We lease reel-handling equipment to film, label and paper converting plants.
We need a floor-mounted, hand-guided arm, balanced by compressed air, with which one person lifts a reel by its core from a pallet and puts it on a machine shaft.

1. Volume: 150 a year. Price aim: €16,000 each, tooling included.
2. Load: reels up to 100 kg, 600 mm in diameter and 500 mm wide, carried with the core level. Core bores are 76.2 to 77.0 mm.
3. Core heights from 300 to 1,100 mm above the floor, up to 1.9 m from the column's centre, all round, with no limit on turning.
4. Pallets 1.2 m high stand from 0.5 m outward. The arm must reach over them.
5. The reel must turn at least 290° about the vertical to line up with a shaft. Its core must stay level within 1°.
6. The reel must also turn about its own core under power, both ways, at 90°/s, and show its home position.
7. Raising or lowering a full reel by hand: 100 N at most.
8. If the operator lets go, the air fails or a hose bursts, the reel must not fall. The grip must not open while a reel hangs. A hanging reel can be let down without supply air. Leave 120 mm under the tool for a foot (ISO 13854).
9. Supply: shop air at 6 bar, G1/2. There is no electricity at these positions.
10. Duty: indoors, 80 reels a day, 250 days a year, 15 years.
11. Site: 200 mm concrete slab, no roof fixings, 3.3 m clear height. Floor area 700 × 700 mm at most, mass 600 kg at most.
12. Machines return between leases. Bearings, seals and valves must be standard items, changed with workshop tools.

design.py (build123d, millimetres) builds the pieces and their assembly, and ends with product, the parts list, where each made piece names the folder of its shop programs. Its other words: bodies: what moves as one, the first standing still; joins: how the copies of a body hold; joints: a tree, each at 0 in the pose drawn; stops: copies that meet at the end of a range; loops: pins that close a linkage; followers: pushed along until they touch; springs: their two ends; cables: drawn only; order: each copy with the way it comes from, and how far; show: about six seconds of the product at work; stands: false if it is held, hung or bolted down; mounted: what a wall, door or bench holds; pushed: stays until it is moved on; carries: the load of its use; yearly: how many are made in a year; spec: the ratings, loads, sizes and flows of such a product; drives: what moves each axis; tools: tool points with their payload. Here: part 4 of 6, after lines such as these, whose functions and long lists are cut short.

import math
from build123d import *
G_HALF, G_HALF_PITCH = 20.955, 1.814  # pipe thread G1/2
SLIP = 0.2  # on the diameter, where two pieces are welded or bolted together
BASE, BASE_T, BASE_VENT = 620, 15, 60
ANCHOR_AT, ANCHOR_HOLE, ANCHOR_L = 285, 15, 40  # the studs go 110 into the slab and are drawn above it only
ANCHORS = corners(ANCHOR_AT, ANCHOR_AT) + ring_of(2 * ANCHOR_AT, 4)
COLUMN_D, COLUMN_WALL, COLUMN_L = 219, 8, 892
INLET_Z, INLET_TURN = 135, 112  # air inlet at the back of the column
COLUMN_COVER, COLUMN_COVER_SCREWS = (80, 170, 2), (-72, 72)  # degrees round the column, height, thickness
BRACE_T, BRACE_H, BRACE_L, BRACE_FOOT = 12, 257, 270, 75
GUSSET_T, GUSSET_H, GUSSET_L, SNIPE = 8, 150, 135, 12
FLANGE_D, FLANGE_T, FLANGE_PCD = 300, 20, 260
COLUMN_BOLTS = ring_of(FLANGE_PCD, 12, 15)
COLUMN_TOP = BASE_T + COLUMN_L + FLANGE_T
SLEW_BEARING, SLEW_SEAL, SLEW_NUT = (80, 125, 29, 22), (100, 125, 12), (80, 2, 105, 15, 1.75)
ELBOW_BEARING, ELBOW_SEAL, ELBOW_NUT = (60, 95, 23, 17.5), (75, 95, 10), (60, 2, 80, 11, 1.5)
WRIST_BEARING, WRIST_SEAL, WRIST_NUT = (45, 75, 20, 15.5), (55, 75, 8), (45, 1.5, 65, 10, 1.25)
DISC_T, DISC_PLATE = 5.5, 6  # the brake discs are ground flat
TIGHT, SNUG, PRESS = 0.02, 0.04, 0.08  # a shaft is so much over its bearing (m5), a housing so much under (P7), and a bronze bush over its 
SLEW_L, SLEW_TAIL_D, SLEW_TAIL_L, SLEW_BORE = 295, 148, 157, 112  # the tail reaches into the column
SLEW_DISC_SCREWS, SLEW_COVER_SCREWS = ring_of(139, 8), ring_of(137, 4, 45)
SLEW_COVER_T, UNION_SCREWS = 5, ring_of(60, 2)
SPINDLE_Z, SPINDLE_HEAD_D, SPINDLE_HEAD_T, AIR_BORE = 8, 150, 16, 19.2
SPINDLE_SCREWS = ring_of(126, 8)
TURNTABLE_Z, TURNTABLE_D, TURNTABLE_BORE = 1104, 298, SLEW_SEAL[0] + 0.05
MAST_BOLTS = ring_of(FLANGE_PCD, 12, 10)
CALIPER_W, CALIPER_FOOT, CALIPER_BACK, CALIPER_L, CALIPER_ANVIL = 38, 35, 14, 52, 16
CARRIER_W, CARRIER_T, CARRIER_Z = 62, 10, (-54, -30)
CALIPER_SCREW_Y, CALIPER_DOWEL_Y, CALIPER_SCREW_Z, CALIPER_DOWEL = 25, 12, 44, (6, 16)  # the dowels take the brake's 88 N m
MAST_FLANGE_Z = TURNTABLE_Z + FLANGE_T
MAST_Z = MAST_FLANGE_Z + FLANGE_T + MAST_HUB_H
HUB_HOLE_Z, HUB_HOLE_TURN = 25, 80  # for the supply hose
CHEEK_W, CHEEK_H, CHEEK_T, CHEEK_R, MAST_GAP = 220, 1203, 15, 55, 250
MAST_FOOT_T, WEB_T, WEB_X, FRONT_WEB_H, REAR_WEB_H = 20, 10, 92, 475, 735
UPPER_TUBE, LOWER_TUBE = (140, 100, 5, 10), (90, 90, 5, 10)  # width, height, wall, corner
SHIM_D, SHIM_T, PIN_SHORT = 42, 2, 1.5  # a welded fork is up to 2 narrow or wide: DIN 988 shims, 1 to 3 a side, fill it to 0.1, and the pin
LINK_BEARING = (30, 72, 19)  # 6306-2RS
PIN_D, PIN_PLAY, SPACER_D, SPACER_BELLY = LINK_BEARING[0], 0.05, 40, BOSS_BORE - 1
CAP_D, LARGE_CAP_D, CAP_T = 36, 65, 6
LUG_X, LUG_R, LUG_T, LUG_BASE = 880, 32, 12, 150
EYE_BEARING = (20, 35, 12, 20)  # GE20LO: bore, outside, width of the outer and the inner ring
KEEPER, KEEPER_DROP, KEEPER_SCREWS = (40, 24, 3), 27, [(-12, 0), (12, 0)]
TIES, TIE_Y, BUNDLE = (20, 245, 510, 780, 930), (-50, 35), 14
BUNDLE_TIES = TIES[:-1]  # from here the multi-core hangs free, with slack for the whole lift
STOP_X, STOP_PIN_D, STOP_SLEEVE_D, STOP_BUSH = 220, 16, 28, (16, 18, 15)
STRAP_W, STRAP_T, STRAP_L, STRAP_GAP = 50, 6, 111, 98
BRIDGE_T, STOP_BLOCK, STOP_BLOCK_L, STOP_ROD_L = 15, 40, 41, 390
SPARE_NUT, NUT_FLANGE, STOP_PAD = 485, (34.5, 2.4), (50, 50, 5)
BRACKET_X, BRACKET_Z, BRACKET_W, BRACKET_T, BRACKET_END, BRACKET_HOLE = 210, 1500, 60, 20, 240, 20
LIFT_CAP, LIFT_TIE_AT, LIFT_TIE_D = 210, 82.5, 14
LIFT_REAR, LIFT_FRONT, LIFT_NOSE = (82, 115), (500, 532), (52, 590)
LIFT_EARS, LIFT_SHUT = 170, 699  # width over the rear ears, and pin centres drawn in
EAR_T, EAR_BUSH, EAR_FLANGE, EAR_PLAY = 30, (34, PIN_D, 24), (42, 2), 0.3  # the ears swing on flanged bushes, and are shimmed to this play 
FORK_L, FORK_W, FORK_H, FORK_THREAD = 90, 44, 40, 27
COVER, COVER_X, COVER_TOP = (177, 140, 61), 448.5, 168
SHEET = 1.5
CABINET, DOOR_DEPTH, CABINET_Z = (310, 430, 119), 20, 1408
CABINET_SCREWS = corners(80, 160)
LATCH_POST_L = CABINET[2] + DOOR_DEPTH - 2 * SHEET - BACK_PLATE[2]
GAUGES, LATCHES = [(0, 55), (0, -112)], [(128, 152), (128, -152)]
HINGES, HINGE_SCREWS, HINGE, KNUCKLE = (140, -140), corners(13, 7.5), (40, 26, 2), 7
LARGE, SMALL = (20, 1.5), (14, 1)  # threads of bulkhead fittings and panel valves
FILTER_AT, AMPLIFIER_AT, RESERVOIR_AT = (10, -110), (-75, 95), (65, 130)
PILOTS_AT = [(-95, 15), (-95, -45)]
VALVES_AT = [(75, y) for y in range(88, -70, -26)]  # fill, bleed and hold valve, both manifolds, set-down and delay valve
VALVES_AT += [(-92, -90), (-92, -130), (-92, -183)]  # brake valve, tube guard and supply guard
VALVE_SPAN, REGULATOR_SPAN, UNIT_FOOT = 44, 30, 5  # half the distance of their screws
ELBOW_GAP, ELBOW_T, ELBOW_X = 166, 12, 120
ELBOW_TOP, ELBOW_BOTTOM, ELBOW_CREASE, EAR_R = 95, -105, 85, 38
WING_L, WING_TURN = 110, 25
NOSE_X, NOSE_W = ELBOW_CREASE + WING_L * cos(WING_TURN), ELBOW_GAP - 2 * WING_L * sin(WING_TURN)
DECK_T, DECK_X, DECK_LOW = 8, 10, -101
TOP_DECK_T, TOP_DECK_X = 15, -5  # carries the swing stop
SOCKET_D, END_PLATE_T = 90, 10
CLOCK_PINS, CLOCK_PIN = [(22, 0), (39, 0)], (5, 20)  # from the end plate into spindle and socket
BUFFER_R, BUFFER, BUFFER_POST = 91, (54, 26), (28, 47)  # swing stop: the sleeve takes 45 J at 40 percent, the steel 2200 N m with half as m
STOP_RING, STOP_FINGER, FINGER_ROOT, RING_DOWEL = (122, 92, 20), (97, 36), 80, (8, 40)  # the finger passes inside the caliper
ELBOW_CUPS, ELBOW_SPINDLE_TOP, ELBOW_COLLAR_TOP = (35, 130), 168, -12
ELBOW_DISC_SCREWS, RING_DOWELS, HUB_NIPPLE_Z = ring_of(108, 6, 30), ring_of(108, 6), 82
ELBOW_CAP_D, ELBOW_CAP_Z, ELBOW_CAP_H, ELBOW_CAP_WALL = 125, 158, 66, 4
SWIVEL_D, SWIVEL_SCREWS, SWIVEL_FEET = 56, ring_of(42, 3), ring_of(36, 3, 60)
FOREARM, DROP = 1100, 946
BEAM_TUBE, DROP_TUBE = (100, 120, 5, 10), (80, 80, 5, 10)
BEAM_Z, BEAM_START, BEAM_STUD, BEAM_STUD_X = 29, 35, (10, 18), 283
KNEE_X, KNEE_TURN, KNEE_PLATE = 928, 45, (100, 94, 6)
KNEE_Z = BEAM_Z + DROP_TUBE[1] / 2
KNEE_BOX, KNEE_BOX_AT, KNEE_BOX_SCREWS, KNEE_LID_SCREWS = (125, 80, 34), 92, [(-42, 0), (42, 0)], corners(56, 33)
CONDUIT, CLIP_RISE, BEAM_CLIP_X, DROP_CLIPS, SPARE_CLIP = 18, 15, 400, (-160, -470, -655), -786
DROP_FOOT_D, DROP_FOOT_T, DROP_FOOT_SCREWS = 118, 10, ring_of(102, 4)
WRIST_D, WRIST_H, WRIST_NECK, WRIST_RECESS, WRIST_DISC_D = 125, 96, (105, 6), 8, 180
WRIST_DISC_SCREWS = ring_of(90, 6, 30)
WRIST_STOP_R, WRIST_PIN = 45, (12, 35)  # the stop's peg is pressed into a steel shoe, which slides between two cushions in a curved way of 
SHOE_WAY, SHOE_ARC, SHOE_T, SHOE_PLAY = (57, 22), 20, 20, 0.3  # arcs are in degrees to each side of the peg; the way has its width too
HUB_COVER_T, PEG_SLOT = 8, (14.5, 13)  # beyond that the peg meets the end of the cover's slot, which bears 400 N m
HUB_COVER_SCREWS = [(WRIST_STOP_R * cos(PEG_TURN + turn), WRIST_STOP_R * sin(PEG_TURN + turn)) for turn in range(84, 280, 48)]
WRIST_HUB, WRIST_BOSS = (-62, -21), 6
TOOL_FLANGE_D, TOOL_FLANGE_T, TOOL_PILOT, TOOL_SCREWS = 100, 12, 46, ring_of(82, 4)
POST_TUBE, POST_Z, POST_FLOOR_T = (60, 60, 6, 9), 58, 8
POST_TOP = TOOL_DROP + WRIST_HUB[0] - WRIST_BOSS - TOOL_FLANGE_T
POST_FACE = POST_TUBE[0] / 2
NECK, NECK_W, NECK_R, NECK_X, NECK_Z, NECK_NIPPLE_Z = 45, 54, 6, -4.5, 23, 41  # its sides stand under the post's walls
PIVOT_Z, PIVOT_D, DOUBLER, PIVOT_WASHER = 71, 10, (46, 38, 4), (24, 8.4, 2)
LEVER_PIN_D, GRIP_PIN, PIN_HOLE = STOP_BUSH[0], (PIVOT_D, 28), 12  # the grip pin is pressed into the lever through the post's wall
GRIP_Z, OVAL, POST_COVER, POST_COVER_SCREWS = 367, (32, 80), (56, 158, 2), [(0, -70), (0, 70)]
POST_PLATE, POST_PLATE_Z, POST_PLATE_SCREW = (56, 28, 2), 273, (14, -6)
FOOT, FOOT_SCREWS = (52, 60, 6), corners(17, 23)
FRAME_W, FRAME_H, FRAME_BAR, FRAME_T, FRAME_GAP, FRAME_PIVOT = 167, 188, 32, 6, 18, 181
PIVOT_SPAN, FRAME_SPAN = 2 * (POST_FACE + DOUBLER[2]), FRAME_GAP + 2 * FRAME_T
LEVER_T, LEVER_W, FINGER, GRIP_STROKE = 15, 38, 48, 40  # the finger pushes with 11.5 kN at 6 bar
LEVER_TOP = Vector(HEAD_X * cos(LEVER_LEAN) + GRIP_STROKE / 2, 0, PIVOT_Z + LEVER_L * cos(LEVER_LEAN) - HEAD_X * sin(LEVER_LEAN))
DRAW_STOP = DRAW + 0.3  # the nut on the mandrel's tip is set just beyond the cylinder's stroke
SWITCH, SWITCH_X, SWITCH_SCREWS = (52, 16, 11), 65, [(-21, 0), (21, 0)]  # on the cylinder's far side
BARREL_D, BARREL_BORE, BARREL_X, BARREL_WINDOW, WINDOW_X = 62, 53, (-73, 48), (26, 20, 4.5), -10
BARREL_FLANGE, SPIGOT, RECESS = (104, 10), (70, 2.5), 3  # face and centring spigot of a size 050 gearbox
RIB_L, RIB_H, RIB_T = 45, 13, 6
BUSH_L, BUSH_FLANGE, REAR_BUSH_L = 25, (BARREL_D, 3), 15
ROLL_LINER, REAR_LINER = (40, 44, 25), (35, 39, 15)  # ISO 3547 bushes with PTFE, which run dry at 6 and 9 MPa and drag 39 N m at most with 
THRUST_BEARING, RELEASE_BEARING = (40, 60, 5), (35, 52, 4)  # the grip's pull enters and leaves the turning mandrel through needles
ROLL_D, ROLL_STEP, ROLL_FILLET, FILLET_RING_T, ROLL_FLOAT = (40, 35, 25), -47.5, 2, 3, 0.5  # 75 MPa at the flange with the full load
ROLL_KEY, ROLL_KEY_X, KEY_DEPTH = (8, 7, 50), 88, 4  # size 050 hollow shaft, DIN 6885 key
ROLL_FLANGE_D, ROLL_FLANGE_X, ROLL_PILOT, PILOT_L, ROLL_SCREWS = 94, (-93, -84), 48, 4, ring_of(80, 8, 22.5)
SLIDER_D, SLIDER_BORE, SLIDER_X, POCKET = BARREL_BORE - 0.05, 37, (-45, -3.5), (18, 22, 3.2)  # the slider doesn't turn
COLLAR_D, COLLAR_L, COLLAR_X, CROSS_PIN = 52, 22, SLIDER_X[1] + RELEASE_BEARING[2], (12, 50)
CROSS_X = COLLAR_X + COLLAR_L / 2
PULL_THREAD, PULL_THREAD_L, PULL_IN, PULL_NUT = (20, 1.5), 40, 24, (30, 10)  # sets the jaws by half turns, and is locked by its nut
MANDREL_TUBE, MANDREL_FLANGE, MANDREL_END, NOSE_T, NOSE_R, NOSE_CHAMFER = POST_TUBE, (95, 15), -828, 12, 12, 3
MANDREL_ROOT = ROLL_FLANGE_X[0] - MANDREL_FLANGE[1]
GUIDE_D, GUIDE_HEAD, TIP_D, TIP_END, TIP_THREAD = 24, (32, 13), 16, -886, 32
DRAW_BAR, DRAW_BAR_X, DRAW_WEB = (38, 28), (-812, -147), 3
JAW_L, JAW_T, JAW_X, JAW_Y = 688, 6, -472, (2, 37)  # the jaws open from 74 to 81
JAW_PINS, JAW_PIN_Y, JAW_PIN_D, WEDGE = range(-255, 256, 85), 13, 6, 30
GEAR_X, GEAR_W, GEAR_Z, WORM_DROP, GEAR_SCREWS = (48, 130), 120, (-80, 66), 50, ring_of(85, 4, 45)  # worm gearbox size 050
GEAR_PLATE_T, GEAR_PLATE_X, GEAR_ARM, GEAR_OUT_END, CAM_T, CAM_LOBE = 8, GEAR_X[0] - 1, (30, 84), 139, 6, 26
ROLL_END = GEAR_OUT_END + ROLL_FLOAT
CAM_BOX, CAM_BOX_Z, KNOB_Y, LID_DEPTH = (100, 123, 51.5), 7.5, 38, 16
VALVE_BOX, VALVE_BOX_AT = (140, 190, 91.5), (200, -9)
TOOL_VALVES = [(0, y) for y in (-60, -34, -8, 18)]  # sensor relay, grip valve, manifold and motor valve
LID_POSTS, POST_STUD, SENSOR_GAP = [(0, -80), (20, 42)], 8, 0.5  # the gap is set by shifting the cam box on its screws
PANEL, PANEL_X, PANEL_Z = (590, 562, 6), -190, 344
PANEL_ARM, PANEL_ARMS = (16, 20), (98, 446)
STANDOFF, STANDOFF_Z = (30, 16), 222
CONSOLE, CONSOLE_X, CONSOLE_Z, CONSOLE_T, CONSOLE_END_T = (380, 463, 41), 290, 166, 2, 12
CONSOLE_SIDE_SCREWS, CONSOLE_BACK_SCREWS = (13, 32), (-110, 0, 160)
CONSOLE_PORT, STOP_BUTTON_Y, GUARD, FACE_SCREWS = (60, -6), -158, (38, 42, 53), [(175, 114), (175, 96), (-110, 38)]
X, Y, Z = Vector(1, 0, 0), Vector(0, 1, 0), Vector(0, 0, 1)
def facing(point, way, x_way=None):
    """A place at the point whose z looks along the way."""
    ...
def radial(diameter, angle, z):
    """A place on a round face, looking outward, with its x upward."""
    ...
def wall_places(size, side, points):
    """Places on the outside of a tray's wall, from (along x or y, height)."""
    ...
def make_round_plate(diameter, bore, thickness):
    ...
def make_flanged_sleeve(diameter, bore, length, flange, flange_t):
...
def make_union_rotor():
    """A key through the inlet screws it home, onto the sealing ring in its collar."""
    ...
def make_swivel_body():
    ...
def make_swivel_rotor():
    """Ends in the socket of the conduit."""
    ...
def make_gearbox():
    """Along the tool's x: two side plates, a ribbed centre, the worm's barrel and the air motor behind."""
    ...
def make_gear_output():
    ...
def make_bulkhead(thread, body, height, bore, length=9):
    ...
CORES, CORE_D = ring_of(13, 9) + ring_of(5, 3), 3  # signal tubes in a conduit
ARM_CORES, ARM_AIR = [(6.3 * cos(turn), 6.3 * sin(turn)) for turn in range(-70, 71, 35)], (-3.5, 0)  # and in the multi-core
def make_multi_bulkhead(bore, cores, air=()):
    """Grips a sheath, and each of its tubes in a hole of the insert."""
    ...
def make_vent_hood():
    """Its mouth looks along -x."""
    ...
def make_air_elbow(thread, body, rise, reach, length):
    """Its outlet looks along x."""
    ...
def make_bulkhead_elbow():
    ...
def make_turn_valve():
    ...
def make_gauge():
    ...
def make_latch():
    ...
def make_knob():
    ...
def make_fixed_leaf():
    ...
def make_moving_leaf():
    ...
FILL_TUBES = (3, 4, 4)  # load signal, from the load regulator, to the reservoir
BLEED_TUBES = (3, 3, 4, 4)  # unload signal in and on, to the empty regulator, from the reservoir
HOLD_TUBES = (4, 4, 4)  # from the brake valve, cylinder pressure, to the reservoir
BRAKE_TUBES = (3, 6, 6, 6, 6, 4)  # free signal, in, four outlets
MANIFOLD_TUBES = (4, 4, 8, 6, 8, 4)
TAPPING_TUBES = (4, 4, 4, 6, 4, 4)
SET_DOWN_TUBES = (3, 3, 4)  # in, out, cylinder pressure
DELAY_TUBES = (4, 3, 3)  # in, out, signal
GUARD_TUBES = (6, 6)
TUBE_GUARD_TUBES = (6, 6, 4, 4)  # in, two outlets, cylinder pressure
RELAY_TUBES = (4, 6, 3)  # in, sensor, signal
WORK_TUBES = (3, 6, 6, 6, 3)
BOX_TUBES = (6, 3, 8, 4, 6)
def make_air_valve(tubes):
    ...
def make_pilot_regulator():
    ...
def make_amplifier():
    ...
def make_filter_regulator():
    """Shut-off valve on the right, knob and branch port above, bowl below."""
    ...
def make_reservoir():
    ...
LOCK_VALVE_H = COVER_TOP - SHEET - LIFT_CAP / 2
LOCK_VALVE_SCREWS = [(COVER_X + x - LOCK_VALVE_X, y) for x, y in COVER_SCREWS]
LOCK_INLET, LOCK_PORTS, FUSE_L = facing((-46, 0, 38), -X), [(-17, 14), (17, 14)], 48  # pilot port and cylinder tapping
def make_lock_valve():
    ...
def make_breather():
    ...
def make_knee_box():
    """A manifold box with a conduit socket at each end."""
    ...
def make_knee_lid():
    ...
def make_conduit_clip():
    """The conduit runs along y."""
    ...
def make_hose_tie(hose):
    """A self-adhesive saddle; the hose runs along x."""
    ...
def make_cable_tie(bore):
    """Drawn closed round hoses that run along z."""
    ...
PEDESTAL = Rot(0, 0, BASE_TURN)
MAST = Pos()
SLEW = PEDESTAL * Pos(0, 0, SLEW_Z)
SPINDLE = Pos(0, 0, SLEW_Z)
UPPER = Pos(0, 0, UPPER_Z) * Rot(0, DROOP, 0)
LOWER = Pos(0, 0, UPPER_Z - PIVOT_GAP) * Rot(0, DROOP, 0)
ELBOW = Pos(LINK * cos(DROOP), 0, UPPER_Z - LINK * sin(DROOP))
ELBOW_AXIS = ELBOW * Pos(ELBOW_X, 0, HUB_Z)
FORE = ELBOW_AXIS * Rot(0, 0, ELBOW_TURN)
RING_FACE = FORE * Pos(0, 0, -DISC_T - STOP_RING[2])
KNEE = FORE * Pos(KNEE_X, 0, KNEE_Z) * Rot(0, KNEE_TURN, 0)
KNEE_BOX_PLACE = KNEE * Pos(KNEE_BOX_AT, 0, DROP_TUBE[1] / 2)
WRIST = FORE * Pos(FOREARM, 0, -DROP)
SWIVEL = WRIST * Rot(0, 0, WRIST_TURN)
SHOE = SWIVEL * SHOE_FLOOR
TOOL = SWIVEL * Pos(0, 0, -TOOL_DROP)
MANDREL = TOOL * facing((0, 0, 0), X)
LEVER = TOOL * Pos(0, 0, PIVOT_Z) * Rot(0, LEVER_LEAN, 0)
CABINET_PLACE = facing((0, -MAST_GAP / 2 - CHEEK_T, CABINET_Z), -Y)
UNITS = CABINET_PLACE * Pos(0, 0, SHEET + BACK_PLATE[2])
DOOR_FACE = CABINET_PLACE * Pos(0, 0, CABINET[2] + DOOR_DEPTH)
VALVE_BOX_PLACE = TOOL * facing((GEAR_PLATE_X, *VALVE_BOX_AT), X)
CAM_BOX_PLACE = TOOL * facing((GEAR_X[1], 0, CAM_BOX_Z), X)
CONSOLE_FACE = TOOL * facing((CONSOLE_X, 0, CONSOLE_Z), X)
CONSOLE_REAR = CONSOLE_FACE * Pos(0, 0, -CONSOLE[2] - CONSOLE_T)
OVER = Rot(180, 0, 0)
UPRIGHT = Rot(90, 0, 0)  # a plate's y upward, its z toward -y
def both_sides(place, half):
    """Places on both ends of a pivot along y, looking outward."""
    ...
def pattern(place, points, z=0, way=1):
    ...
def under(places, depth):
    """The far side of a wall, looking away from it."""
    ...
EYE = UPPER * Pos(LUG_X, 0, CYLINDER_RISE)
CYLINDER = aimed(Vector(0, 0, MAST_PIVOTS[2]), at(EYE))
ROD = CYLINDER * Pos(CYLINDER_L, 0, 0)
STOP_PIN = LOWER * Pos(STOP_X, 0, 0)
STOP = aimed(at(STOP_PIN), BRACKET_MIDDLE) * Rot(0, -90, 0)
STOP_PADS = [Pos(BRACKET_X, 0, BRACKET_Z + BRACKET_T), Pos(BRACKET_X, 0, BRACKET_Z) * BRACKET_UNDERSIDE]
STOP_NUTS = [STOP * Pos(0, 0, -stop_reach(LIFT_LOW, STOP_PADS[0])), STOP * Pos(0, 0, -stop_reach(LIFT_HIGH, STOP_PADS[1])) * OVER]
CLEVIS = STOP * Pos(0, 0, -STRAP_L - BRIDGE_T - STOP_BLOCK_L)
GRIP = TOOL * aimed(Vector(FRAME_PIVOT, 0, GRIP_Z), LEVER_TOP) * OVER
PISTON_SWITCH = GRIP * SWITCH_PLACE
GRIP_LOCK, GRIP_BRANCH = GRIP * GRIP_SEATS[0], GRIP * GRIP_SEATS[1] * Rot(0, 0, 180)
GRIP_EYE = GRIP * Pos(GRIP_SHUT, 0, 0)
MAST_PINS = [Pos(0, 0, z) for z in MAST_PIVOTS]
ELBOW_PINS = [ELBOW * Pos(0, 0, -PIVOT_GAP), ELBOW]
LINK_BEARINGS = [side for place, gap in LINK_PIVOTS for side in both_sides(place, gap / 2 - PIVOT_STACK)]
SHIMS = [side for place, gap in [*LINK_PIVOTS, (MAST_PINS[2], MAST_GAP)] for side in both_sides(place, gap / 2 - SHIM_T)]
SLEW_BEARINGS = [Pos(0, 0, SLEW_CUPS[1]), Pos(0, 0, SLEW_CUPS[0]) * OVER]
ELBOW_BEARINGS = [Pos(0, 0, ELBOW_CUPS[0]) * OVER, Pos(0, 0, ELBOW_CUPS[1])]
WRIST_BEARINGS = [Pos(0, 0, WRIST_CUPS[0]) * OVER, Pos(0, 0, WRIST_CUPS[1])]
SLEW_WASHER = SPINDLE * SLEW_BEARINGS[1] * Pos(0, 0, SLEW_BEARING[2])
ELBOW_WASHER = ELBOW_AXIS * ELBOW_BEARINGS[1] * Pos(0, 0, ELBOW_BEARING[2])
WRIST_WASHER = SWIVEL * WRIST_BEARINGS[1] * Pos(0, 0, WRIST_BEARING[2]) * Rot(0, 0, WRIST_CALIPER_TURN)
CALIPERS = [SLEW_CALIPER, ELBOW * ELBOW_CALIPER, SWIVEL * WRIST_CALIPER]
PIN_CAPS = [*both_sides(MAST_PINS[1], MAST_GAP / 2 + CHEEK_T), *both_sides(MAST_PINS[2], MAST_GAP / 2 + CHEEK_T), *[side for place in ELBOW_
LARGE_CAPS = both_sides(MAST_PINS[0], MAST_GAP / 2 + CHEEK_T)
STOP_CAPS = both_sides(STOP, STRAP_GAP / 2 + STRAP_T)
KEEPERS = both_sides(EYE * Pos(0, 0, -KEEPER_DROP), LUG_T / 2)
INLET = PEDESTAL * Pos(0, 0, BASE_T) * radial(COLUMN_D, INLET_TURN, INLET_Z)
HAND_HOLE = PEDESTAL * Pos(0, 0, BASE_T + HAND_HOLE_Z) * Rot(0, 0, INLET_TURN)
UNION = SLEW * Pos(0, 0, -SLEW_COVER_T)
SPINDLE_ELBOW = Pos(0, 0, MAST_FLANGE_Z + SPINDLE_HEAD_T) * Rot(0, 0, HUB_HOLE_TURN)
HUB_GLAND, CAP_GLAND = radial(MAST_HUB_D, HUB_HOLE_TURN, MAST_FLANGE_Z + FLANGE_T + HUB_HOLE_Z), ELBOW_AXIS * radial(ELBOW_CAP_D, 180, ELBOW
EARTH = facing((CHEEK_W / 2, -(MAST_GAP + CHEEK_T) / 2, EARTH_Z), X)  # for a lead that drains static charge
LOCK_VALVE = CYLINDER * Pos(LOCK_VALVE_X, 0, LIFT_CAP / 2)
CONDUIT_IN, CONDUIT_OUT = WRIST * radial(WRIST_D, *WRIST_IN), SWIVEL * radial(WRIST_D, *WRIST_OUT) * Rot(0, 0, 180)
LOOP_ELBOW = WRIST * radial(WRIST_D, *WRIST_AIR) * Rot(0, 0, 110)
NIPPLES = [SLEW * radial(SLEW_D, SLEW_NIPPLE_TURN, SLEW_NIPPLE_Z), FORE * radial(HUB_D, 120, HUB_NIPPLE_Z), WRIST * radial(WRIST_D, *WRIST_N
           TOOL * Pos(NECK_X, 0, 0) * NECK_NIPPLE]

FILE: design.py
CLIPS = [FORE * facing((BEAM_CLIP_X, 0, BEAM_TOP), Z, Y), *[FORE * facing((FOREARM + DROP_TUBE[0] / 2, 0, z), X) for z in DROP_CLIPS]]
HINGE_PLACES = [CABINET_PLACE * facing((-CABINET[0] / 2, y, CABINET[2]), -X, -Y) for y in HINGES]
LATCH_PLACES = pattern(DOOR_FACE, LATCHES)
LEVER_ENDS = both_sides(TOOL * Pos(0, 0, PIVOT_Z), PIVOT_SPAN / 2)
FEET = [TOOL * foot for foot in FRONT_FEET + BACK_FEET]
CONSOLE_FOOT = TOOL * facing((CONSOLE_BACK, 0, STANDOFF_Z), -X)
PANEL_FEET = [TOOL * facing((PANEL_X, 0, z), X) for z in PANEL_ARMS]
PANEL_PLACE = TOOL * facing((PANEL_X - PANEL[2], 0, PANEL_Z), X)
LIFT_PORT, ARM_PORT, SILENCER, SUPPLY_PORT, VENT, LOWERING = [CABINET_PLACE * place for place in CABINET_LARGE]
PILOT_PORT, ELBOW_PORT, SENSE_PORT, SLEW_PORT = [CABINET_PLACE * place for place in CABINET_SMALL]
CONDUIT_PORTS = [*[VALVE_BOX_PLACE * place for place in BOX_LARGE_PLACES], *pattern(CONSOLE_REAR, [CONSOLE_PORT], 0, -1)]
SENSOR_PORT, WRIST_PORT, OPEN_PORT, SHUT_PORT, SWITCH_PORT, *MOTOR_PORTS, AIR_PORT = [VALVE_BOX_PLACE * place for place in BOX_SMALL_PLACES]
SENSOR = CAM_BOX_PLACE * SENSOR_PLACE[0]
FILL_VALVE, BLEEDER, HOLD_VALVE, MANIFOLD, TAPPING, SET_DOWN, DELAY_VALVE, BRAKE_VALVE, TUBE_GUARD, SUPPLY_GUARD = pattern(UNITS, VALVES_AT)
RELAY, GRIP_VALVE, BOX_MANIFOLD, MOTOR_VALVE = pattern(VALVE_BOX_PLACE, TOOL_VALVES, SHEET)
CONSOLE_SIDES = [CONSOLE_FACE * OVER * place for side in (0, 180) for place in wall_places(CONSOLE, side, [(way * CONSOLE_ENDS, z) for way in (-1, 1) for z in CONSOLE_SIDE_SCREWS])]
THRUST, RELEASE_PLACE = MANDREL * Pos(0, 0, BARREL_X[0] - BUSH_FLANGE[1]) * OVER, MANDREL * Pos(0, 0, SLIDER_X[1])
MAST_TIE, MAST_TIE_D = facing((-96, -174, 1880), (-0.1, 0.05, 1)), 35

TOOL_TIES, TOOL_TIE_D = [TOOL * facing((-45, -85, 410), -Z), TOOL * facing((-3, -70, 182), (0.7, 0.2, -0.7))], 28


def placed(places, piece):
    return [place * piece for place in places]


if __name__ == "__main__":
    assembly = Compound(children=[
        PEDESTAL * make_base_plate(),  # Base plate-1
        PEDESTAL * Pos(0, 0, BASE_T) * Rot(0, 0, INLET_TURN) * make_column(),  # Column-1
        *placed([PEDESTAL * Rot(0, 0, turn) * Pos(COLUMN_D / 2, BRACE_T / 2, BASE_T) * UPRIGHT for turn in range(45, 360, 90)], make_brace()),  # Brace
        *placed([PEDESTAL * Rot(0, 0, turn) * Pos(COLUMN_D / 2, GUSSET_T / 2, BASE_T) * UPRIGHT for turn in (90, 270)], make_gusset()),  # Gusset
        PEDESTAL * Pos(0, 0, COLUMN_TOP - FLANGE_T) * make_column_flange(),  # Column flange-1
        *placed(pattern(PEDESTAL, ANCHORS, ANCHOR_L), make_threaded_rod(12, ANCHOR_L)),  # Anchor stud
        *placed(pattern(PEDESTAL, ANCHORS, BASE_T), make_round_plate(24, 13, 2.5)),  # Anchor washer
        *placed(pattern(PEDESTAL, ANCHORS, BASE_T + 2.5), make_nut(12)),  # Anchor nut
        INLET * make_bulkhead(G_HALF, 16, 28, 11, 14),  # Air inlet-1
        HAND_HOLE * Rot(0, 0, -COLUMN_COVER[0] / 2) * facing((COLUMN_D / 2 + COLUMN_COVER[2], 0, 0), -X) * make_column_cover(),  # Column cover-1
        *placed([HAND_HOLE * radial(COLUMN_D + 2 * COLUMN_COVER[2], 0, z) for z in COLUMN_COVER_SCREWS], make_button_screw(5, 10)),  # Column cover screw
        SLEW * make_slew_housing(),  # Slew housing-1
        PEDESTAL * Pos(0, 0, COLUMN_TOP) * make_housing_flange(),  # Housing flange-1
        *placed(pattern(PEDESTAL, COLUMN_BOLTS, COLUMN_TOP - FLANGE_T, -1), make_hexagon_bolt(12, 45)),  # Column bolt
        *placed([SLEW * place for place in SLEW_BEARINGS], make_cup(*SLEW_BEARING)),  # Slew cup
        *placed([SPINDLE * place for place in SLEW_BEARINGS], make_cone(*SLEW_BEARING)),  # Slew cone
        SLEW * Pos(0, 0, SLEW_L) * OVER * make_lip_seal(*SLEW_SEAL),  # Slew seal-1
        SLEW * Pos(0, 0, SLEW_L) * make_slew_disc(),  # Slew disc-1
        *placed(pattern(SLEW, SLEW_DISC_SCREWS, SLEW_L + DISC_T) + pattern(WRIST, WRIST_DISC_SCREWS, -DISC_T, -1), make_countersunk_screw(6, 16)),  # Disc screw
        SPINDLE * make_slew_spindle(),  # Slew spindle-1
        SLEW_WASHER * make_tab_washer(*SLEW_NUT),  # Slew tab washer-1
        SLEW_WASHER * Pos(0, 0, SLEW_NUT[4]) * make_slotted_nut(*SLEW_NUT),  # Slew nut-1
        UNION * make_slew_cover(),  # Slew cover-1
        *placed(pattern(UNION, SLEW_COVER_SCREWS, 0, -1) + pattern(UNION, UNION_SCREWS, -5, -1), make_socket_screw(5, 10)),  # Cover screw
        UNION * make_union_body(),  # Union body-1
        UNION * make_union_rotor(),  # Union rotor-1
        *placed(NIPPLES, make_grease_nipple()),  # Grease nipple
        Pos(0, 0, TURNTABLE_Z) * make_turntable(),  # Turntable-1
        *placed(pattern(MAST, SPINDLE_SCREWS, MAST_FLANGE_Z + SPINDLE_HEAD_T), make_socket_screw(12, 35)),  # Spindle screw
        *placed(pattern(MAST, MAST_BOLTS, TURNTABLE_Z, -1), make_socket_screw(12, 40)),  # Mast bolt
        SPINDLE_ELBOW * make_air_elbow(G_HALF, 24, FLANGE_T + HUB_HOLE_Z - SPINDLE_HEAD_T, 30, 12),  # Spindle elbow-1
        Pos(0, 0, MAST_FLANGE_Z) * make_mast_flange(),  # Mast flange-1
        Pos(0, 0, MAST_FLANGE_Z + FLANGE_T) * Rot(0, 0, HUB_HOLE_TURN) * make_mast_hub(),  # Mast hub-1
        *placed([HUB_GLAND, CAP_GLAND], make_bulkhead(LARGE[0], 24, 22, BUNDLE + SLIP)),  # Hose gland
        Pos(0, 0, MAST_Z) * make_mast_foot(),  # Mast foot-1
        *placed([facing((0, y, MAST_Z), -Y) for y in (-MAST_GAP / 2, MAST_GAP / 2 + CHEEK_T)], make_cheek()),  # Cheek
        facing((WEB_X, 0, MAST_Z + MAST_FOOT_T + FRONT_WEB_H / 2), X) * make_front_web(),  # Front web-1
        facing((-WEB_X, 0, MAST_Z + MAST_FOOT_T + REAR_WEB_H / 2), -X) * make_rear_web(),  # Rear web-1
        Pos(BRACKET_X, 0, BRACKET_Z) * make_stop_bracket(),  # Stop bracket-1
        *placed(STOP_PADS, make_stop_pad()),  # Stop pad
        facing((WEB_X + WEB_T, -GUSSET_T / 2, BRACKET_Z), Y) * make_bracket_gusset(),  # Bracket gusset-1
        EARTH * Pos(0, 0, 22) * make_hexagon_bolt(8, 35),  # Earth stud-1
        EARTH * make_nut(8),  # Earth nut-1
        *placed(CALIPERS, make_caliper_carrier()),  # Caliper carrier
        *placed(CALIPERS, make_caliper()),  # Caliper
        *placed(CALIPERS, make_brake_pad()),  # Brake pad
        *placed([screw for caliper in CALIPERS for screw in carrier_holes(caliper, CALIPER_SCREW_Y, CARRIER_T - CALIPER_FOOT)], make_socket_screw(6, 20)),  # Caliper screw
        *placed([pin for caliper in CALIPERS for pin in carrier_holes(caliper, CALIPER_DOWEL_Y, -CALIPER_FOOT - CALIPER_DOWEL[1] / 2)], make_dowel(*CALIPER_DOWEL)),  # Caliper dowel
        UPPER * make_upper_tube(),  # Upper tube-1
        LOWER * make_lower_tube(),  # Lower tube-1
        *placed([place * UPRIGHT for place in MAST_PINS[:2]], make_mast_boss()),  # Mast boss
        *placed([place * UPRIGHT for place in ELBOW_PINS], make_elbow_boss()),  # Elbow boss
        UPPER * Pos(0, LUG_T / 2, 0) * UPRIGHT * make_lug(),  # Lug-1
        *placed(LINK_BEARINGS, make_outer_ring()),  # Pivot outer ring
        *placed(LINK_BEARINGS, make_inner_ring()),  # Pivot inner ring
        *placed([place * Pos(0, 0, LINK_BEARING[2]) for place in LINK_BEARINGS], make_thrust_ring()),  # Thrust ring
        *placed(SHIMS, make_round_plate(SHIM_D, PIN_D + SLIP / 2, SHIM_T)),  # Pivot shim
        *placed([place * OVER for place in LINK_BEARINGS[0:4:2]], make_mast_spacer()),  # Mast spacer
        *placed([place * OVER for place in LINK_BEARINGS[4:8:2]], make_elbow_spacer()),  # Elbow spacer
        *placed([place * UPRIGHT for place in MAST_PINS[:2]], make_mast_pin()),  # Mast pin
        MAST_PINS[2] * UPRIGHT * make_cylinder_pin(),  # Cylinder pin-1
        *placed([place * UPRIGHT for place in ELBOW_PINS], make_elbow_pin()),  # Elbow pin
        *placed(PIN_CAPS, make_pin_cap()),  # Pin cap
        *placed(LARGE_CAPS, make_large_cap()),  # Large cap
        *placed([place * Pos(0, 0, CAP_T) for place in LARGE_CAPS + PIN_CAPS], make_countersunk_screw(8, 20)),  # Cap screw
        EYE * UPRIGHT * make_eye_ring(),  # Eye ring-1
        EYE * UPRIGHT * make_eye_ball(),  # Eye ball-1
        *placed(KEEPERS, make_keeper()),  # Keeper
        *placed([screw for keeper in KEEPERS for screw in pattern(keeper, KEEPER_SCREWS, KEEPER[2])], make_button_screw(5, 8)),  # Keeper screw
        *placed(pattern(UPPER, [(x, TIE_Y[0]) for x in TIES], UPPER_TUBE[1] / 2), make_hose_tie(8)),  # Small tie
        *placed(pattern(UPPER, [(x, TIE_Y[1]) for x in BUNDLE_TIES], UPPER_TUBE[1] / 2), make_hose_tie(BUNDLE)),  # Large tie
        MAST_TIE * make_cable_tie(MAST_TIE_D),  # Mast tie-1
        *placed(TOOL_TIES, make_cable_tie(TOOL_TIE_D)),  # Tool tie
        STOP_PIN * Pos(0, (STRAP_GAP - 1) / 2, 0) * UPRIGHT * make_stop_sleeve(),  # Stop sleeve-1
        *placed([*both_sides(STOP_PIN, (STRAP_GAP - 1) / 2 - STOP_BUSH[2]), LEVER * Pos(0, LEVER_T / 2, 0) * UPRIGHT], make_wrapped_bush(*STOP_BUSH)),  # Pivot bush
        *placed([STOP * Pos(0, y, 0) * UPRIGHT for y in (-STRAP_GAP / 2, STRAP_GAP / 2 + STRAP_T)], make_strap()),  # Strap
        STOP * Pos(0, 0, -STRAP_L - BRIDGE_T) * make_clevis_bridge(),  # Clevis bridge-1
        CLEVIS * make_clevis_block(),  # Clevis block-1
        CLEVIS * CLEVIS_SCREW * make_set_screw(6, 12),  # Clevis screw-1
        STOP * UPRIGHT * make_stop_pin(),  # Stop pin-1
        *placed(STOP_CAPS, make_stop_cap()),  # Stop cap
        *placed([place * Pos(0, 0, CAP_T) for place in STOP_CAPS], make_countersunk_screw(6, 16)),  # Stop cap screw
        STOP * Pos(0, 0, -STRAP_L - BRIDGE_T - 2) * make_threaded_rod(16, STOP_ROD_L),  # Stop rod-1
        CLEVIS * OVER * make_nut(16),  # Jam nut-1
        *placed(STOP_NUTS, make_flange_nut()),  # Flange nut
        *placed([STOP * Pos(0, 0, -SPARE_NUT) * OVER, MANDREL * Pos(0, 0, MANDREL_END - NOSE_T - GUIDE_HEAD[1] - DRAW_STOP) * OVER], make_nut(16, collar=4.8)),  # Stop nut
        CYLINDER * make_lift_caps(),  # Lift cylinder-1
        CYLINDER * make_lift_barrel(),  # Lift barrel-1
        ROD * make_lift_rod(),  # Lift rod-1
        *placed(both_sides(CYLINDER, LIFT_EARS / 2), make_flanged_sleeve(*EAR_BUSH, *EAR_FLANGE)),  # Ear bush
        *placed(both_sides(MAST_PINS[2], LIFT_EARS / 2 + EAR_FLANGE[1] + EAR_PLAY), make_cylinder_spacer()),  # Cylinder spacer
        ROD * facing((-FORK_L, 0, 0), -X) * make_nut(FORK_THREAD, 41, 13.5),  # Lift rod nut-1
        ROD * make_fork(FORK_L, FORK_W, FORK_H, EYE_BEARING[3] + SLIP, 50, EYE_BEARING[0], FORK_THREAD),  # Lift fork-1
        ROD * facing((0, -FORK_W / 2, 0), -Y) * make_fork_pin(),  # Fork pin-1
        ROD * facing((0, FORK_W / 2 + 0.25, 0), Y) * make_circlip(),  # Circlip-1
        LOCK_VALVE * make_lock_valve(),  # Lock valve-1
        LOCK_VALVE * LOCK_INLET * make_bulkhead(G_HALF, 24, FUSE_L, 11, 12),  # Flow fuse-1
        CYLINDER * Pos(sum(LIFT_REAR) / 2, 0, LIFT_CAP / 2) * make_breather(),  # Breather-1
        CYLINDER * Pos(COVER_X, 0, COVER_TOP) * OVER * make_valve_cover(),  # Valve cover-1
        *placed(pattern(LOCK_VALVE, LOCK_VALVE_SCREWS, LOCK_VALVE_H + SHEET), make_button_screw(5, 10)),  # Valve cover screw
        CABINET_PLACE * make_cabinet(),  # Cabinet-1
        CABINET_PLACE * Pos(0, 0, SHEET) * make_back_plate(),  # Back plate-1
        *placed(pattern(UNITS, CABINET_SCREWS), make_socket_screw(8, 20)),  # Cabinet screw
        UNITS * Pos(*FILTER_AT) * make_filter_regulator(),  # Filter regulator-1
        UNITS * Pos(*AMPLIFIER_AT) * make_amplifier(),  # Amplifier-1
        UNITS * Pos(*RESERVOIR_AT) * make_reservoir(),  # Reservoir-1
        *placed(pattern(UNITS, PILOTS_AT), make_pilot_regulator()),  # Pilot regulator
        FILL_VALVE * make_air_valve(FILL_TUBES),  # Fill valve-1
        BLEEDER * make_air_valve(BLEED_TUBES),  # Bleed valve-1
        HOLD_VALVE * make_air_valve(HOLD_TUBES),  # Hold valve-1
        TAPPING * make_air_valve(TAPPING_TUBES),  # Tapping manifold-1
        SET_DOWN * make_air_valve(SET_DOWN_TUBES),  # Set-down valve-1
        DELAY_VALVE * make_air_valve(DELAY_TUBES),  # Delay valve-1
        TUBE_GUARD * make_air_valve(TUBE_GUARD_TUBES),  # Tube guard-1
        SUPPLY_GUARD * make_air_valve(GUARD_TUBES),  # Supply guard-1
        BRAKE_VALVE * make_air_valve(BRAKE_TUBES),  # Air valve-1
        MANIFOLD * make_air_valve(MANIFOLD_TUBES),  # Manifold-1
        *placed(pattern(UNITS, UNIT_SCREWS, UNIT_FOOT), make_socket_screw(4, 10)),  # Unit screw
        *placed(pattern(UNITS, LATCHES, 0), make_hex_standoff(LATCH_POST_L)),  # Latch post
        DOOR_FACE * OVER * make_door(),  # Door-1
        *placed(pattern(DOOR_FACE, GAUGES), make_gauge()),  # Gauge
        *placed(under(pattern(DOOR_FACE, GAUGES), SHEET), make_nut(32, 36, 4)),  # Gauge nut
        *placed(LATCH_PLACES, make_latch()),  # Latch
        *placed(HINGE_PLACES, make_fixed_leaf()),  # Fixed leaf
        *placed(HINGE_PLACES, make_moving_leaf()),  # Moving leaf
        *placed([screw for leaf in (HINGE_SCREWS[:2], HINGE_SCREWS[2:]) for hinge in HINGE_PLACES for screw in pattern(hinge, leaf, HINGE[2])], make_tapping_screw()),  # Hinge screw
        LIFT_PORT * make_bulkhead(LARGE[0], 24, 22, 12),  # Lift bulkhead-1
        SUPPLY_PORT * make_bulkhead(LARGE[0], 22, 22, 10),  # Supply bulkhead-1
        ARM_PORT * make_multi_bulkhead(16, ARM_CORES, [ARM_AIR]),  # Multi-core bulkhead-1
        *placed(CONDUIT_PORTS, make_multi_bulkhead(16.5, CORES)),  # Large bulkhead
        *placed([ELBOW_PORT, SLEW_PORT, OPEN_PORT, SHUT_PORT], make_bulkhead(SMALL[0], 16, 16, 4)),  # Small bulkhead
        *placed([PILOT_PORT, SENSE_PORT, SENSOR_PORT, *MOTOR_PORTS], make_bulkhead(SMALL[0], 14, 16, 4)),  # Tube bulkhead
        WRIST_PORT * make_bulkhead(SMALL[0], 16, 16, 2),  # Brake bulkhead-1
        *placed([SWITCH_PORT, AIR_PORT], make_bulkhead(SMALL[0], 16, 16, 8 + SLIP)),  # Tube gland
        VENT * make_vent_hood(),  # Vent hood-1
        SILENCER * make_bulkhead(LARGE[0], 34, 68, 0),  # Silencer-1
        LOWERING * make_turn_valve(),  # Lowering valve-1
        *placed(under([LIFT_PORT, SUPPLY_PORT, ARM_PORT, SILENCER, VENT, *CONDUIT_PORTS[:2]], SHEET) + under([CONDUIT_PORTS[2], *pattern(CONSOLE_FACE, PANEL_VALVES)], CONSOLE_T) + under([LOWERING], SHEET), make_nut(LARGE[0], 24, 3)),  # Large lock nut
        *placed(under([ELBOW_PORT, SLEW_PORT, PILOT_PORT, SENSE_PORT, OPEN_PORT, SHUT_PORT, SENSOR_PORT, *MOTOR_PORTS, WRIST_PORT, SWITCH_PORT, AIR_PORT, SENSOR], SHEET), make_nut(SMALL[0], 17, 3)),  # Small lock nut
        *placed([ELBOW * Pos(0, y, 0) * UPRIGHT for y in (-ELBOW_GAP / 2, ELBOW_GAP / 2 + ELBOW_T)], make_elbow_cheek()),  # Elbow cheek
        *placed([ELBOW * Pos(ELBOW_CREASE, way * ELBOW_GAP / 2, ELBOW_TOP - ELBOW_H / 2) * Rot(0, 0, -way * WING_TURN) * facing((WING_L / 2, 0, 0), Y * way) for way in (-1, 1)], make_wing()),  # Wing
        ELBOW * facing((NOSE_X, 0, 0), X) * make_elbow_nose(),  # Elbow nose-1
        ELBOW * Pos(0, 0, DECK_LOW) * make_deck(),  # Deck-1
        ELBOW * Pos(0, 0, ELBOW_TOP - TOP_DECK_T) * make_top_deck(),  # Top deck-1
        ELBOW * Pos(ELBOW_X, 0, DECK_LOW) * make_socket(),  # Socket-1
        ELBOW_AXIS * make_elbow_spindle(),  # Elbow spindle-1
        ELBOW * Pos(ELBOW_X, 0, DECK_LOW) * OVER * make_end_plate(),  # End plate-1
        *placed(pattern(ELBOW * Pos(ELBOW_X, 0, DECK_LOW - END_PLATE_T), CLOCK_PINS), make_dowel(*CLOCK_PIN)),  # Clock pin
        ELBOW * Pos(ELBOW_X, 0, DECK_LOW - END_PLATE_T) * OVER * make_countersunk_screw(12, 30),  # End plate screw-1
        ELBOW * Pos(ELBOW_X - BUFFER_R, 0, ELBOW_TOP + BUFFER[1]) * make_buffer_post(),  # Buffer post-1
        ELBOW * Pos(ELBOW_X - BUFFER_R, 0, ELBOW_TOP) * make_buffer(),  # Buffer-1
        ELBOW * facing((NOSE_X + DECK_T, 0, CALIPER_SCREWS_Z), X) * make_caliper_block(),  # Caliper block-1
        *placed([FORE * place for place in ELBOW_BEARINGS], make_cup(*ELBOW_BEARING)),  # Elbow cup
        *placed([ELBOW_AXIS * place for place in ELBOW_BEARINGS], make_cone(*ELBOW_BEARING)),  # Elbow cone
        FORE * make_lip_seal(*ELBOW_SEAL),  # Elbow seal-1
        ELBOW_WASHER * make_tab_washer(*ELBOW_NUT),  # Elbow tab washer-1
        ELBOW_WASHER * Pos(0, 0, ELBOW_NUT[4]) * make_slotted_nut(*ELBOW_NUT),  # Elbow nut-1
        ELBOW_AXIS * Pos(0, 0, ELBOW_SPINDLE_TOP) * make_swivel_body(),  # Swivel body-1
        FORE * Pos(0, 0, ELBOW_SPINDLE_TOP) * make_swivel_rotor(),  # Swivel rotor-1
        *placed(pattern(ELBOW_AXIS, SWIVEL_FEET, ELBOW_SPINDLE_TOP + 8), make_socket_screw(5, 16)),  # Swivel screw
        ELBOW_AXIS * Pos(0, 0, ELBOW_CAP_Z) * make_elbow_cap(),  # Elbow cap-1
        *placed(pattern(ELBOW_AXIS, SWIVEL_SCREWS, ELBOW_CAP_Z + ELBOW_CAP_H), make_countersunk_screw(4, 12)),  # Elbow cap screw
        FORE * make_hub(),  # Hub-1
        FORE * make_beam(),  # Beam-1
        FORE * Pos(RAMP_END, 0, STRIP_Z) * make_beam_strip(),  # Beam strip-1
        FORE * Pos(BEAM_STUD_X, 0, BEAM_Z) * make_beam_stud(),  # Beam stud-1
        FORE * Pos(KNEE_X, 0, KNEE_Z) * Rot(0, MITRE, 0) * facing((0, 0, 0), X) * make_knee_plate(),  # Knee plate-1
        KNEE * make_knee(),  # Knee-1
        FORE * Pos(FOREARM, 0, 0) * make_drop(),  # Drop-1
        WRIST * Pos(0, 0, WRIST_H - WRIST_RECESS) * make_drop_foot(),  # Drop foot-1
        FORE * Pos(0, 0, -DISC_T) * make_elbow_disc(),  # Elbow disc-1
        RING_FACE * make_stop_ring(),  # Stop ring-1
        *placed(pattern(RING_FACE, ELBOW_DISC_SCREWS, 0, -1), make_countersunk_screw(6, 35)),  # Ring screw
        *placed(pattern(RING_FACE, RING_DOWELS), make_pull_dowel(*RING_DOWEL)),  # Ring dowel
        KNEE_BOX_PLACE * make_knee_box(),  # Knee box-1
        *placed(pattern(KNEE_BOX_PLACE, KNEE_BOX_SCREWS, 3), make_button_screw(5, 8)),  # Knee box screw
        KNEE_BOX_PLACE * Pos(0, 0, KNEE_BOX[2]) * make_knee_lid(),  # Knee lid-1
        *placed(pattern(KNEE_BOX_PLACE, KNEE_LID_SCREWS, KNEE_BOX[2] + 3), make_socket_screw(3, 10)),  # Knee lid screw

        *placed(CLIPS, make_conduit_clip()),  # Conduit clip
        *placed([clip * Pos(0, 0, CLIP_RISE - CONDUIT / 2 - 0.3) for clip in CLIPS], make_countersunk_screw(5, 12)),  # Clip screw
        FORE * facing((FOREARM + DROP_TUBE[0] / 2, 0, SPARE_CLIP), X) * make_button_screw(5, 8),  # Blanking screw-1
        WRIST * make_wrist_housing(),  # Wrist housing-1
        *placed(pattern(WRIST, DROP_FOOT_SCREWS, WRIST_H - WRIST_RECESS + DROP_FOOT_T), make_socket_screw(8, 20)),  # Wrist screw
        *placed([WRIST * place for place in WRIST_BEARINGS], make_cup(*WRIST_BEARING)),  # Wrist cup
        *placed([SWIVEL * place for place in WRIST_BEARINGS], make_cone(*WRIST_BEARING)),  # Wrist cone
        WRIST * make_lip_seal(*WRIST_SEAL),  # Wrist seal-1
        WRIST * Pos(0, 0, -DISC_T) * make_wrist_disc(),  # Wrist disc-1
        *placed(pattern(WRIST, STOP_SCREW_AT, -DISC_T, -1), make_low_head_screw()),  # Stop screw
        *placed([SHOE * Rot(0, 0, SHOE_ARC), SHOE * Rot(0, 0, -SHOE_ARC) * Pos(0, 0, SHOE_T) * OVER], make_wrist_cushion()),  # Wrist cushion
        SHOE * Rot(0, 0, -SHOE_ARC) * make_stop_shoe(),  # Stop shoe-1
        SHOE * Pos(WRIST_STOP_R, 0, 0) * make_dowel(*WRIST_PIN),  # Wrist stop-1
        SWIVEL * Pos(0, 0, WRIST_HUB[1]) * make_hub_cover(),  # Hub cover-1
        *placed(pattern(SWIVEL, HUB_COVER_SCREWS, WRIST_HUB[1] + HUB_COVER_T), make_countersunk_screw(6, 20)),  # Hub cover screw
        SWIVEL * make_wrist_spindle(),  # Wrist spindle-1
        WRIST_WASHER * make_tab_washer(*WRIST_NUT),  # Wrist tab washer-1
        WRIST_WASHER * Pos(0, 0, WRIST_NUT[4]) * make_slotted_nut(*WRIST_NUT),  # Wrist nut-1
        *placed([CONDUIT_IN, CONDUIT_OUT], make_air_elbow(LARGE[0], 24, 17, 34, 10)),  # Conduit elbow
        LOOP_ELBOW * make_bulkhead_elbow(),  # Loop elbow-1
        TOOL * make_post(),  # Post-1
        TOOL * Pos(0, 0, POST_TOP) * make_post_flange(),  # Post flange-1
        *placed(pattern(TOOL, TOOL_SCREWS, POST_TOP, -1), make_socket_screw(8, 25)),  # Tool screw
        TOOL * Pos(0, 0, POST_Z - POST_FLOOR_T) * make_post_floor(),  # Post floor-1
        TOOL * Pos(NECK_X, 0, 0) * make_neck(),  # Neck-1
        *placed(both_sides(TOOL * Pos(0, 0, PIVOT_Z), POST_FACE), make_doubler()),  # Doubler
        MANDREL * make_barrel(),  # Barrel-1
        TOOL * Pos(NECK_X - (NECK + RIB_L) / 2, RIB_T / 2, (BARREL_D + RIB_H) / 2) * UPRIGHT * make_rib(),  # Rib-1
        MANDREL * Pos(0, 0, GEAR_PLATE_X - GEAR_PLATE_T) * make_gear_plate(),  # Gear plate-1
        TOOL * COVER_PLACE * make_post_cover(),  # Post cover-1
        TOOL * PLATE_PLACE * make_post_plate(),  # Post plate-1
        *placed(pattern(TOOL * COVER_PLACE, POST_COVER_SCREWS, POST_COVER[2]) + pattern(TOOL * PLATE_PLACE, [POST_PLATE_SCREW], POST_PLATE[2]), make_button_screw(4, 8)),  # Post cover screw
        LEVER * Pos(0, LEVER_T / 2, 0) * UPRIGHT * make_lever(),  # Lever-1
        TOOL * Pos(0, 0, PIVOT_Z) * UPRIGHT * make_lever_pin(),  # Lever pin-1
        *placed(LEVER_ENDS, make_round_plate(*PIVOT_WASHER)),  # Lever washer
        *placed([end * Pos(0, 0, PIVOT_WASHER[2]) for end in LEVER_ENDS], make_socket_screw(8, 16)),  # Lever screw
        TOOL * facing((FRAME_PIVOT, -FRAME_SPAN / 2, GRIP_Z), -Y) * make_shoulder_screw(FRAME_SPAN),  # Frame pivot-1
        TOOL * facing((FRAME_PIVOT, FRAME_SPAN / 2, GRIP_Z), Y) * make_nut(8, collar=2.4),  # Pivot nut-1
        *placed([*FEET, CONSOLE_FOOT, *PANEL_FEET], make_foot()),  # Foot
        *placed([screw for foot in FEET for screw in pattern(foot, FOOT_SCREWS, FOOT[2])], make_socket_screw(6, 12)),  # Foot screw
        *placed([TOOL * Pos(POST_FACE + FOOT[2], y, GRIP_Z) * UPRIGHT for y in (-FRAME_GAP / 2, FRAME_GAP / 2 + FRAME_T)], make_frame_plate()),  # Frame plate
        GRIP * make_grip_cylinder(),  # Grip cylinder-1
        PISTON_SWITCH * make_piston_switch(),  # Piston switch-1
        *placed(pattern(PISTON_SWITCH, SWITCH_SCREWS, SWITCH[2]), make_socket_screw(3, 16)),  # Switch screw
        GRIP_LOCK * make_grip_fitting(GRIP_LOCK_H),  # Grip lock-1
        GRIP_BRANCH * make_grip_fitting(GRIP_BRANCH_H),  # Grip branch-1
        GRIP_EYE * make_grip_rod(),  # Grip rod-1
        GRIP_EYE * facing((-GRIP_FORK, 0, 0), -X) * make_nut(12, 18, 6),  # Grip rod nut-1
        GRIP_EYE * make_fork(GRIP_FORK, 28, 20, LEVER_T + 0.4, 15, GRIP_PIN[0] + PIN_PLAY, 12),  # Grip fork-1
        TOOL * facing((LEVER_TOP.X, -GRIP_PIN[1] / 2, LEVER_TOP.Z), Y) * make_dowel(*GRIP_PIN),  # Grip pin-1
        MANDREL * make_roll_spindle(),  # Roll spindle-1
        MANDREL * Pos(0, 0, ROLL_FLANGE_X[1]) * make_fillet_ring(),  # Fillet ring-1
        MANDREL * Pos(0, 0, BARREL_X[0]) * OVER * make_roll_bush(),  # Roll bush-1
        MANDREL * Pos(0, 0, BARREL_X[1] - RECESS - REAR_BUSH_L) * make_rear_bush(),  # Rear bush-1
        MANDREL * Pos(0, 0, BARREL_X[0] - BUSH_FLANGE[1] + 0.5) * make_wrapped_bush(*ROLL_LINER, SNUG + TIGHT),  # Roll liner-1
        MANDREL * Pos(0, 0, BARREL_X[1] - RECESS - REAR_BUSH_L) * make_wrapped_bush(*REAR_LINER, SNUG + TIGHT),  # Rear liner-1
        THRUST * make_thrust_washer(*THRUST_BEARING),  # Thrust washer-1
        THRUST * make_thrust_cage(*THRUST_BEARING),  # Thrust cage-1
        MANDREL * facing((ROLL_D[2] / 2 - KEY_DEPTH, 0, ROLL_KEY_X), X, Z) * make_key(),  # Key-1
        MANDREL * make_slider(),  # Slider-1
        RELEASE_PLACE * make_thrust_washer(*RELEASE_BEARING),  # Release washer-1
        RELEASE_PLACE * make_thrust_cage(*RELEASE_BEARING),  # Release cage-1
        MANDREL * Pos(0, 0, COLLAR_X) * make_collar(),  # Collar-1
        MANDREL * facing((-CROSS_PIN[1] / 2, 0, CROSS_X), X) * make_dowel(*CROSS_PIN),  # Cross pin-1
        MANDREL * make_pull_rod(),  # Pull rod-1
        MANDREL * Pos(0, 0, DRAW_BAR_X[1]) * make_nut(PULL_THREAD[0], *PULL_NUT),  # Pull rod nut-1
        MANDREL * Pos(0, 0, SPRING_X[0]) * make_return_spring(),  # Return spring-1
        MANDREL * make_draw_bar(),  # Draw bar-1
        MANDREL * make_tip_stud(),  # Tip stud-1
        *placed([TOOL * Pos(JAW_X, 0, 0) * Rot(turn, 0, 0) * Pos(0, 0, -JAW_T / 2) for turn in (180, 0)], make_jaw()),  # Jaw
        *placed([MANDREL * facing((x, -DRAW_BAR[1] / 2, z), Y) for x, z in JAW_PIN_PLACES], make_pull_dowel(JAW_PIN_D, DRAW_BAR[1])),  # Jaw pin
        MANDREL * make_mandrel_tube(),  # Mandrel tube-1
        MANDREL * Pos(0, 0, MANDREL_ROOT) * make_mandrel_flange(),  # Mandrel flange-1
        MANDREL * Pos(0, 0, MANDREL_END - NOSE_T) * make_mandrel_nose(),  # Mandrel nose-1
        MANDREL * Pos(0, 0, MANDREL_END - NOSE_T) * OVER * make_guide_bush(),  # Guide bush-1
        *placed(pattern(MANDREL, ROLL_SCREWS, ROLL_FLANGE_X[1]), make_socket_screw(8, 30)),  # Mandrel screw
        TOOL * make_gearbox(),  # Gear motor-1
        MANDREL * make_gear_output(),  # Gear output-1
        *placed(pattern(MANDREL, GEAR_SCREWS, GEAR_X[0] - BARREL_FLANGE[1], -1), make_socket_screw(8, 20)),  # Gearbox screw
        MANDREL * Pos(0, 0, ROLL_END) * make_home_cam(),  # Home cam-1
        MANDREL * Pos(0, 0, ROLL_END + CAM_T) * make_countersunk_screw(8, 20),  # Cam screw-1
        CAM_BOX_PLACE * make_cam_box(),  # Cam box-1
        *placed(pattern(CAM_BOX_PLACE, CAM_BOX_SCREWS, SHEET), make_button_screw(8, 12)),  # Cam box screw
        CAM_BOX_PLACE * Pos(KNOB_Y, -CAM_BOX_Z, SHEET) * make_hex_standoff(CAM_BOX[2] - SHEET),  # Knob post-1
        SENSOR * make_bulkhead(SMALL[0], 12, 10, 3, CAM_BOX[1] / 2 + CAM_BOX_Z - CAM_LOBE - SENSOR_GAP),  # Gap sensor-1
        CAM_BOX_PLACE * Pos(0, 0, CAM_BOX[2] + SHEET) * OVER * make_cam_lid(),  # Cam lid-1
        CAM_BOX_PLACE * Pos(KNOB_Y, -CAM_BOX_Z, CAM_BOX[2] + SHEET) * make_knob(),  # Knob-1
        VALVE_BOX_PLACE * make_valve_box(),  # Valve box-1
        RELAY * make_air_valve(RELAY_TUBES),  # Sensor relay-1
        GRIP_VALVE * make_air_valve(WORK_TUBES),  # Grip valve-1
        BOX_MANIFOLD * make_air_valve(BOX_TUBES),  # Box manifold-1
        MOTOR_VALVE * make_air_valve(WORK_TUBES),  # Motor valve-1
        *placed(pattern(VALVE_BOX_PLACE, TOOL_VALVE_SCREWS, SHEET + UNIT_FOOT), make_socket_screw(4, 12)),  # Box valve screw
        *placed(pattern(VALVE_BOX_PLACE, LID_POSTS, SHEET), make_hex_standoff(VALVE_BOX[2] - SHEET)),  # Lid post
        VALVE_BOX_PLACE * Pos(0, 0, VALVE_BOX[2] + SHEET) * OVER * make_valve_lid(),  # Valve lid-1
        *placed(pattern(VALVE_BOX_PLACE, LID_POSTS, VALVE_BOX[2] + SHEET), make_button_screw(6, 10)),  # Lid screw
        *placed([foot * Pos(0, 0, FOOT[2]) for foot in FEET[3:]], make_panel_arm()),  # Panel arm
        PANEL_PLACE * make_panel(),  # Panel-1
        *placed(pattern(PANEL_PLACE, PANEL_SCREWS, 0, -1), make_countersunk_screw(6, 20)),  # Panel screw
        *placed(pattern(PANEL_PLACE, PANEL_SCREWS, PANEL[2] + FOOT[2]), make_nut(6, collar=1.8)),  # Panel nut
        FEET[2] * Pos(0, 0, FOOT[2]) * make_standoff(),  # Standoff-1
        CONSOLE_FACE * OVER * make_console(),  # Console-1
        CONSOLE_FACE * Pos(0, CONSOLE_END_T - CONSOLE[1] / 2, -CONSOLE[2]) * UPRIGHT * make_console_foot(),  # Console foot-1
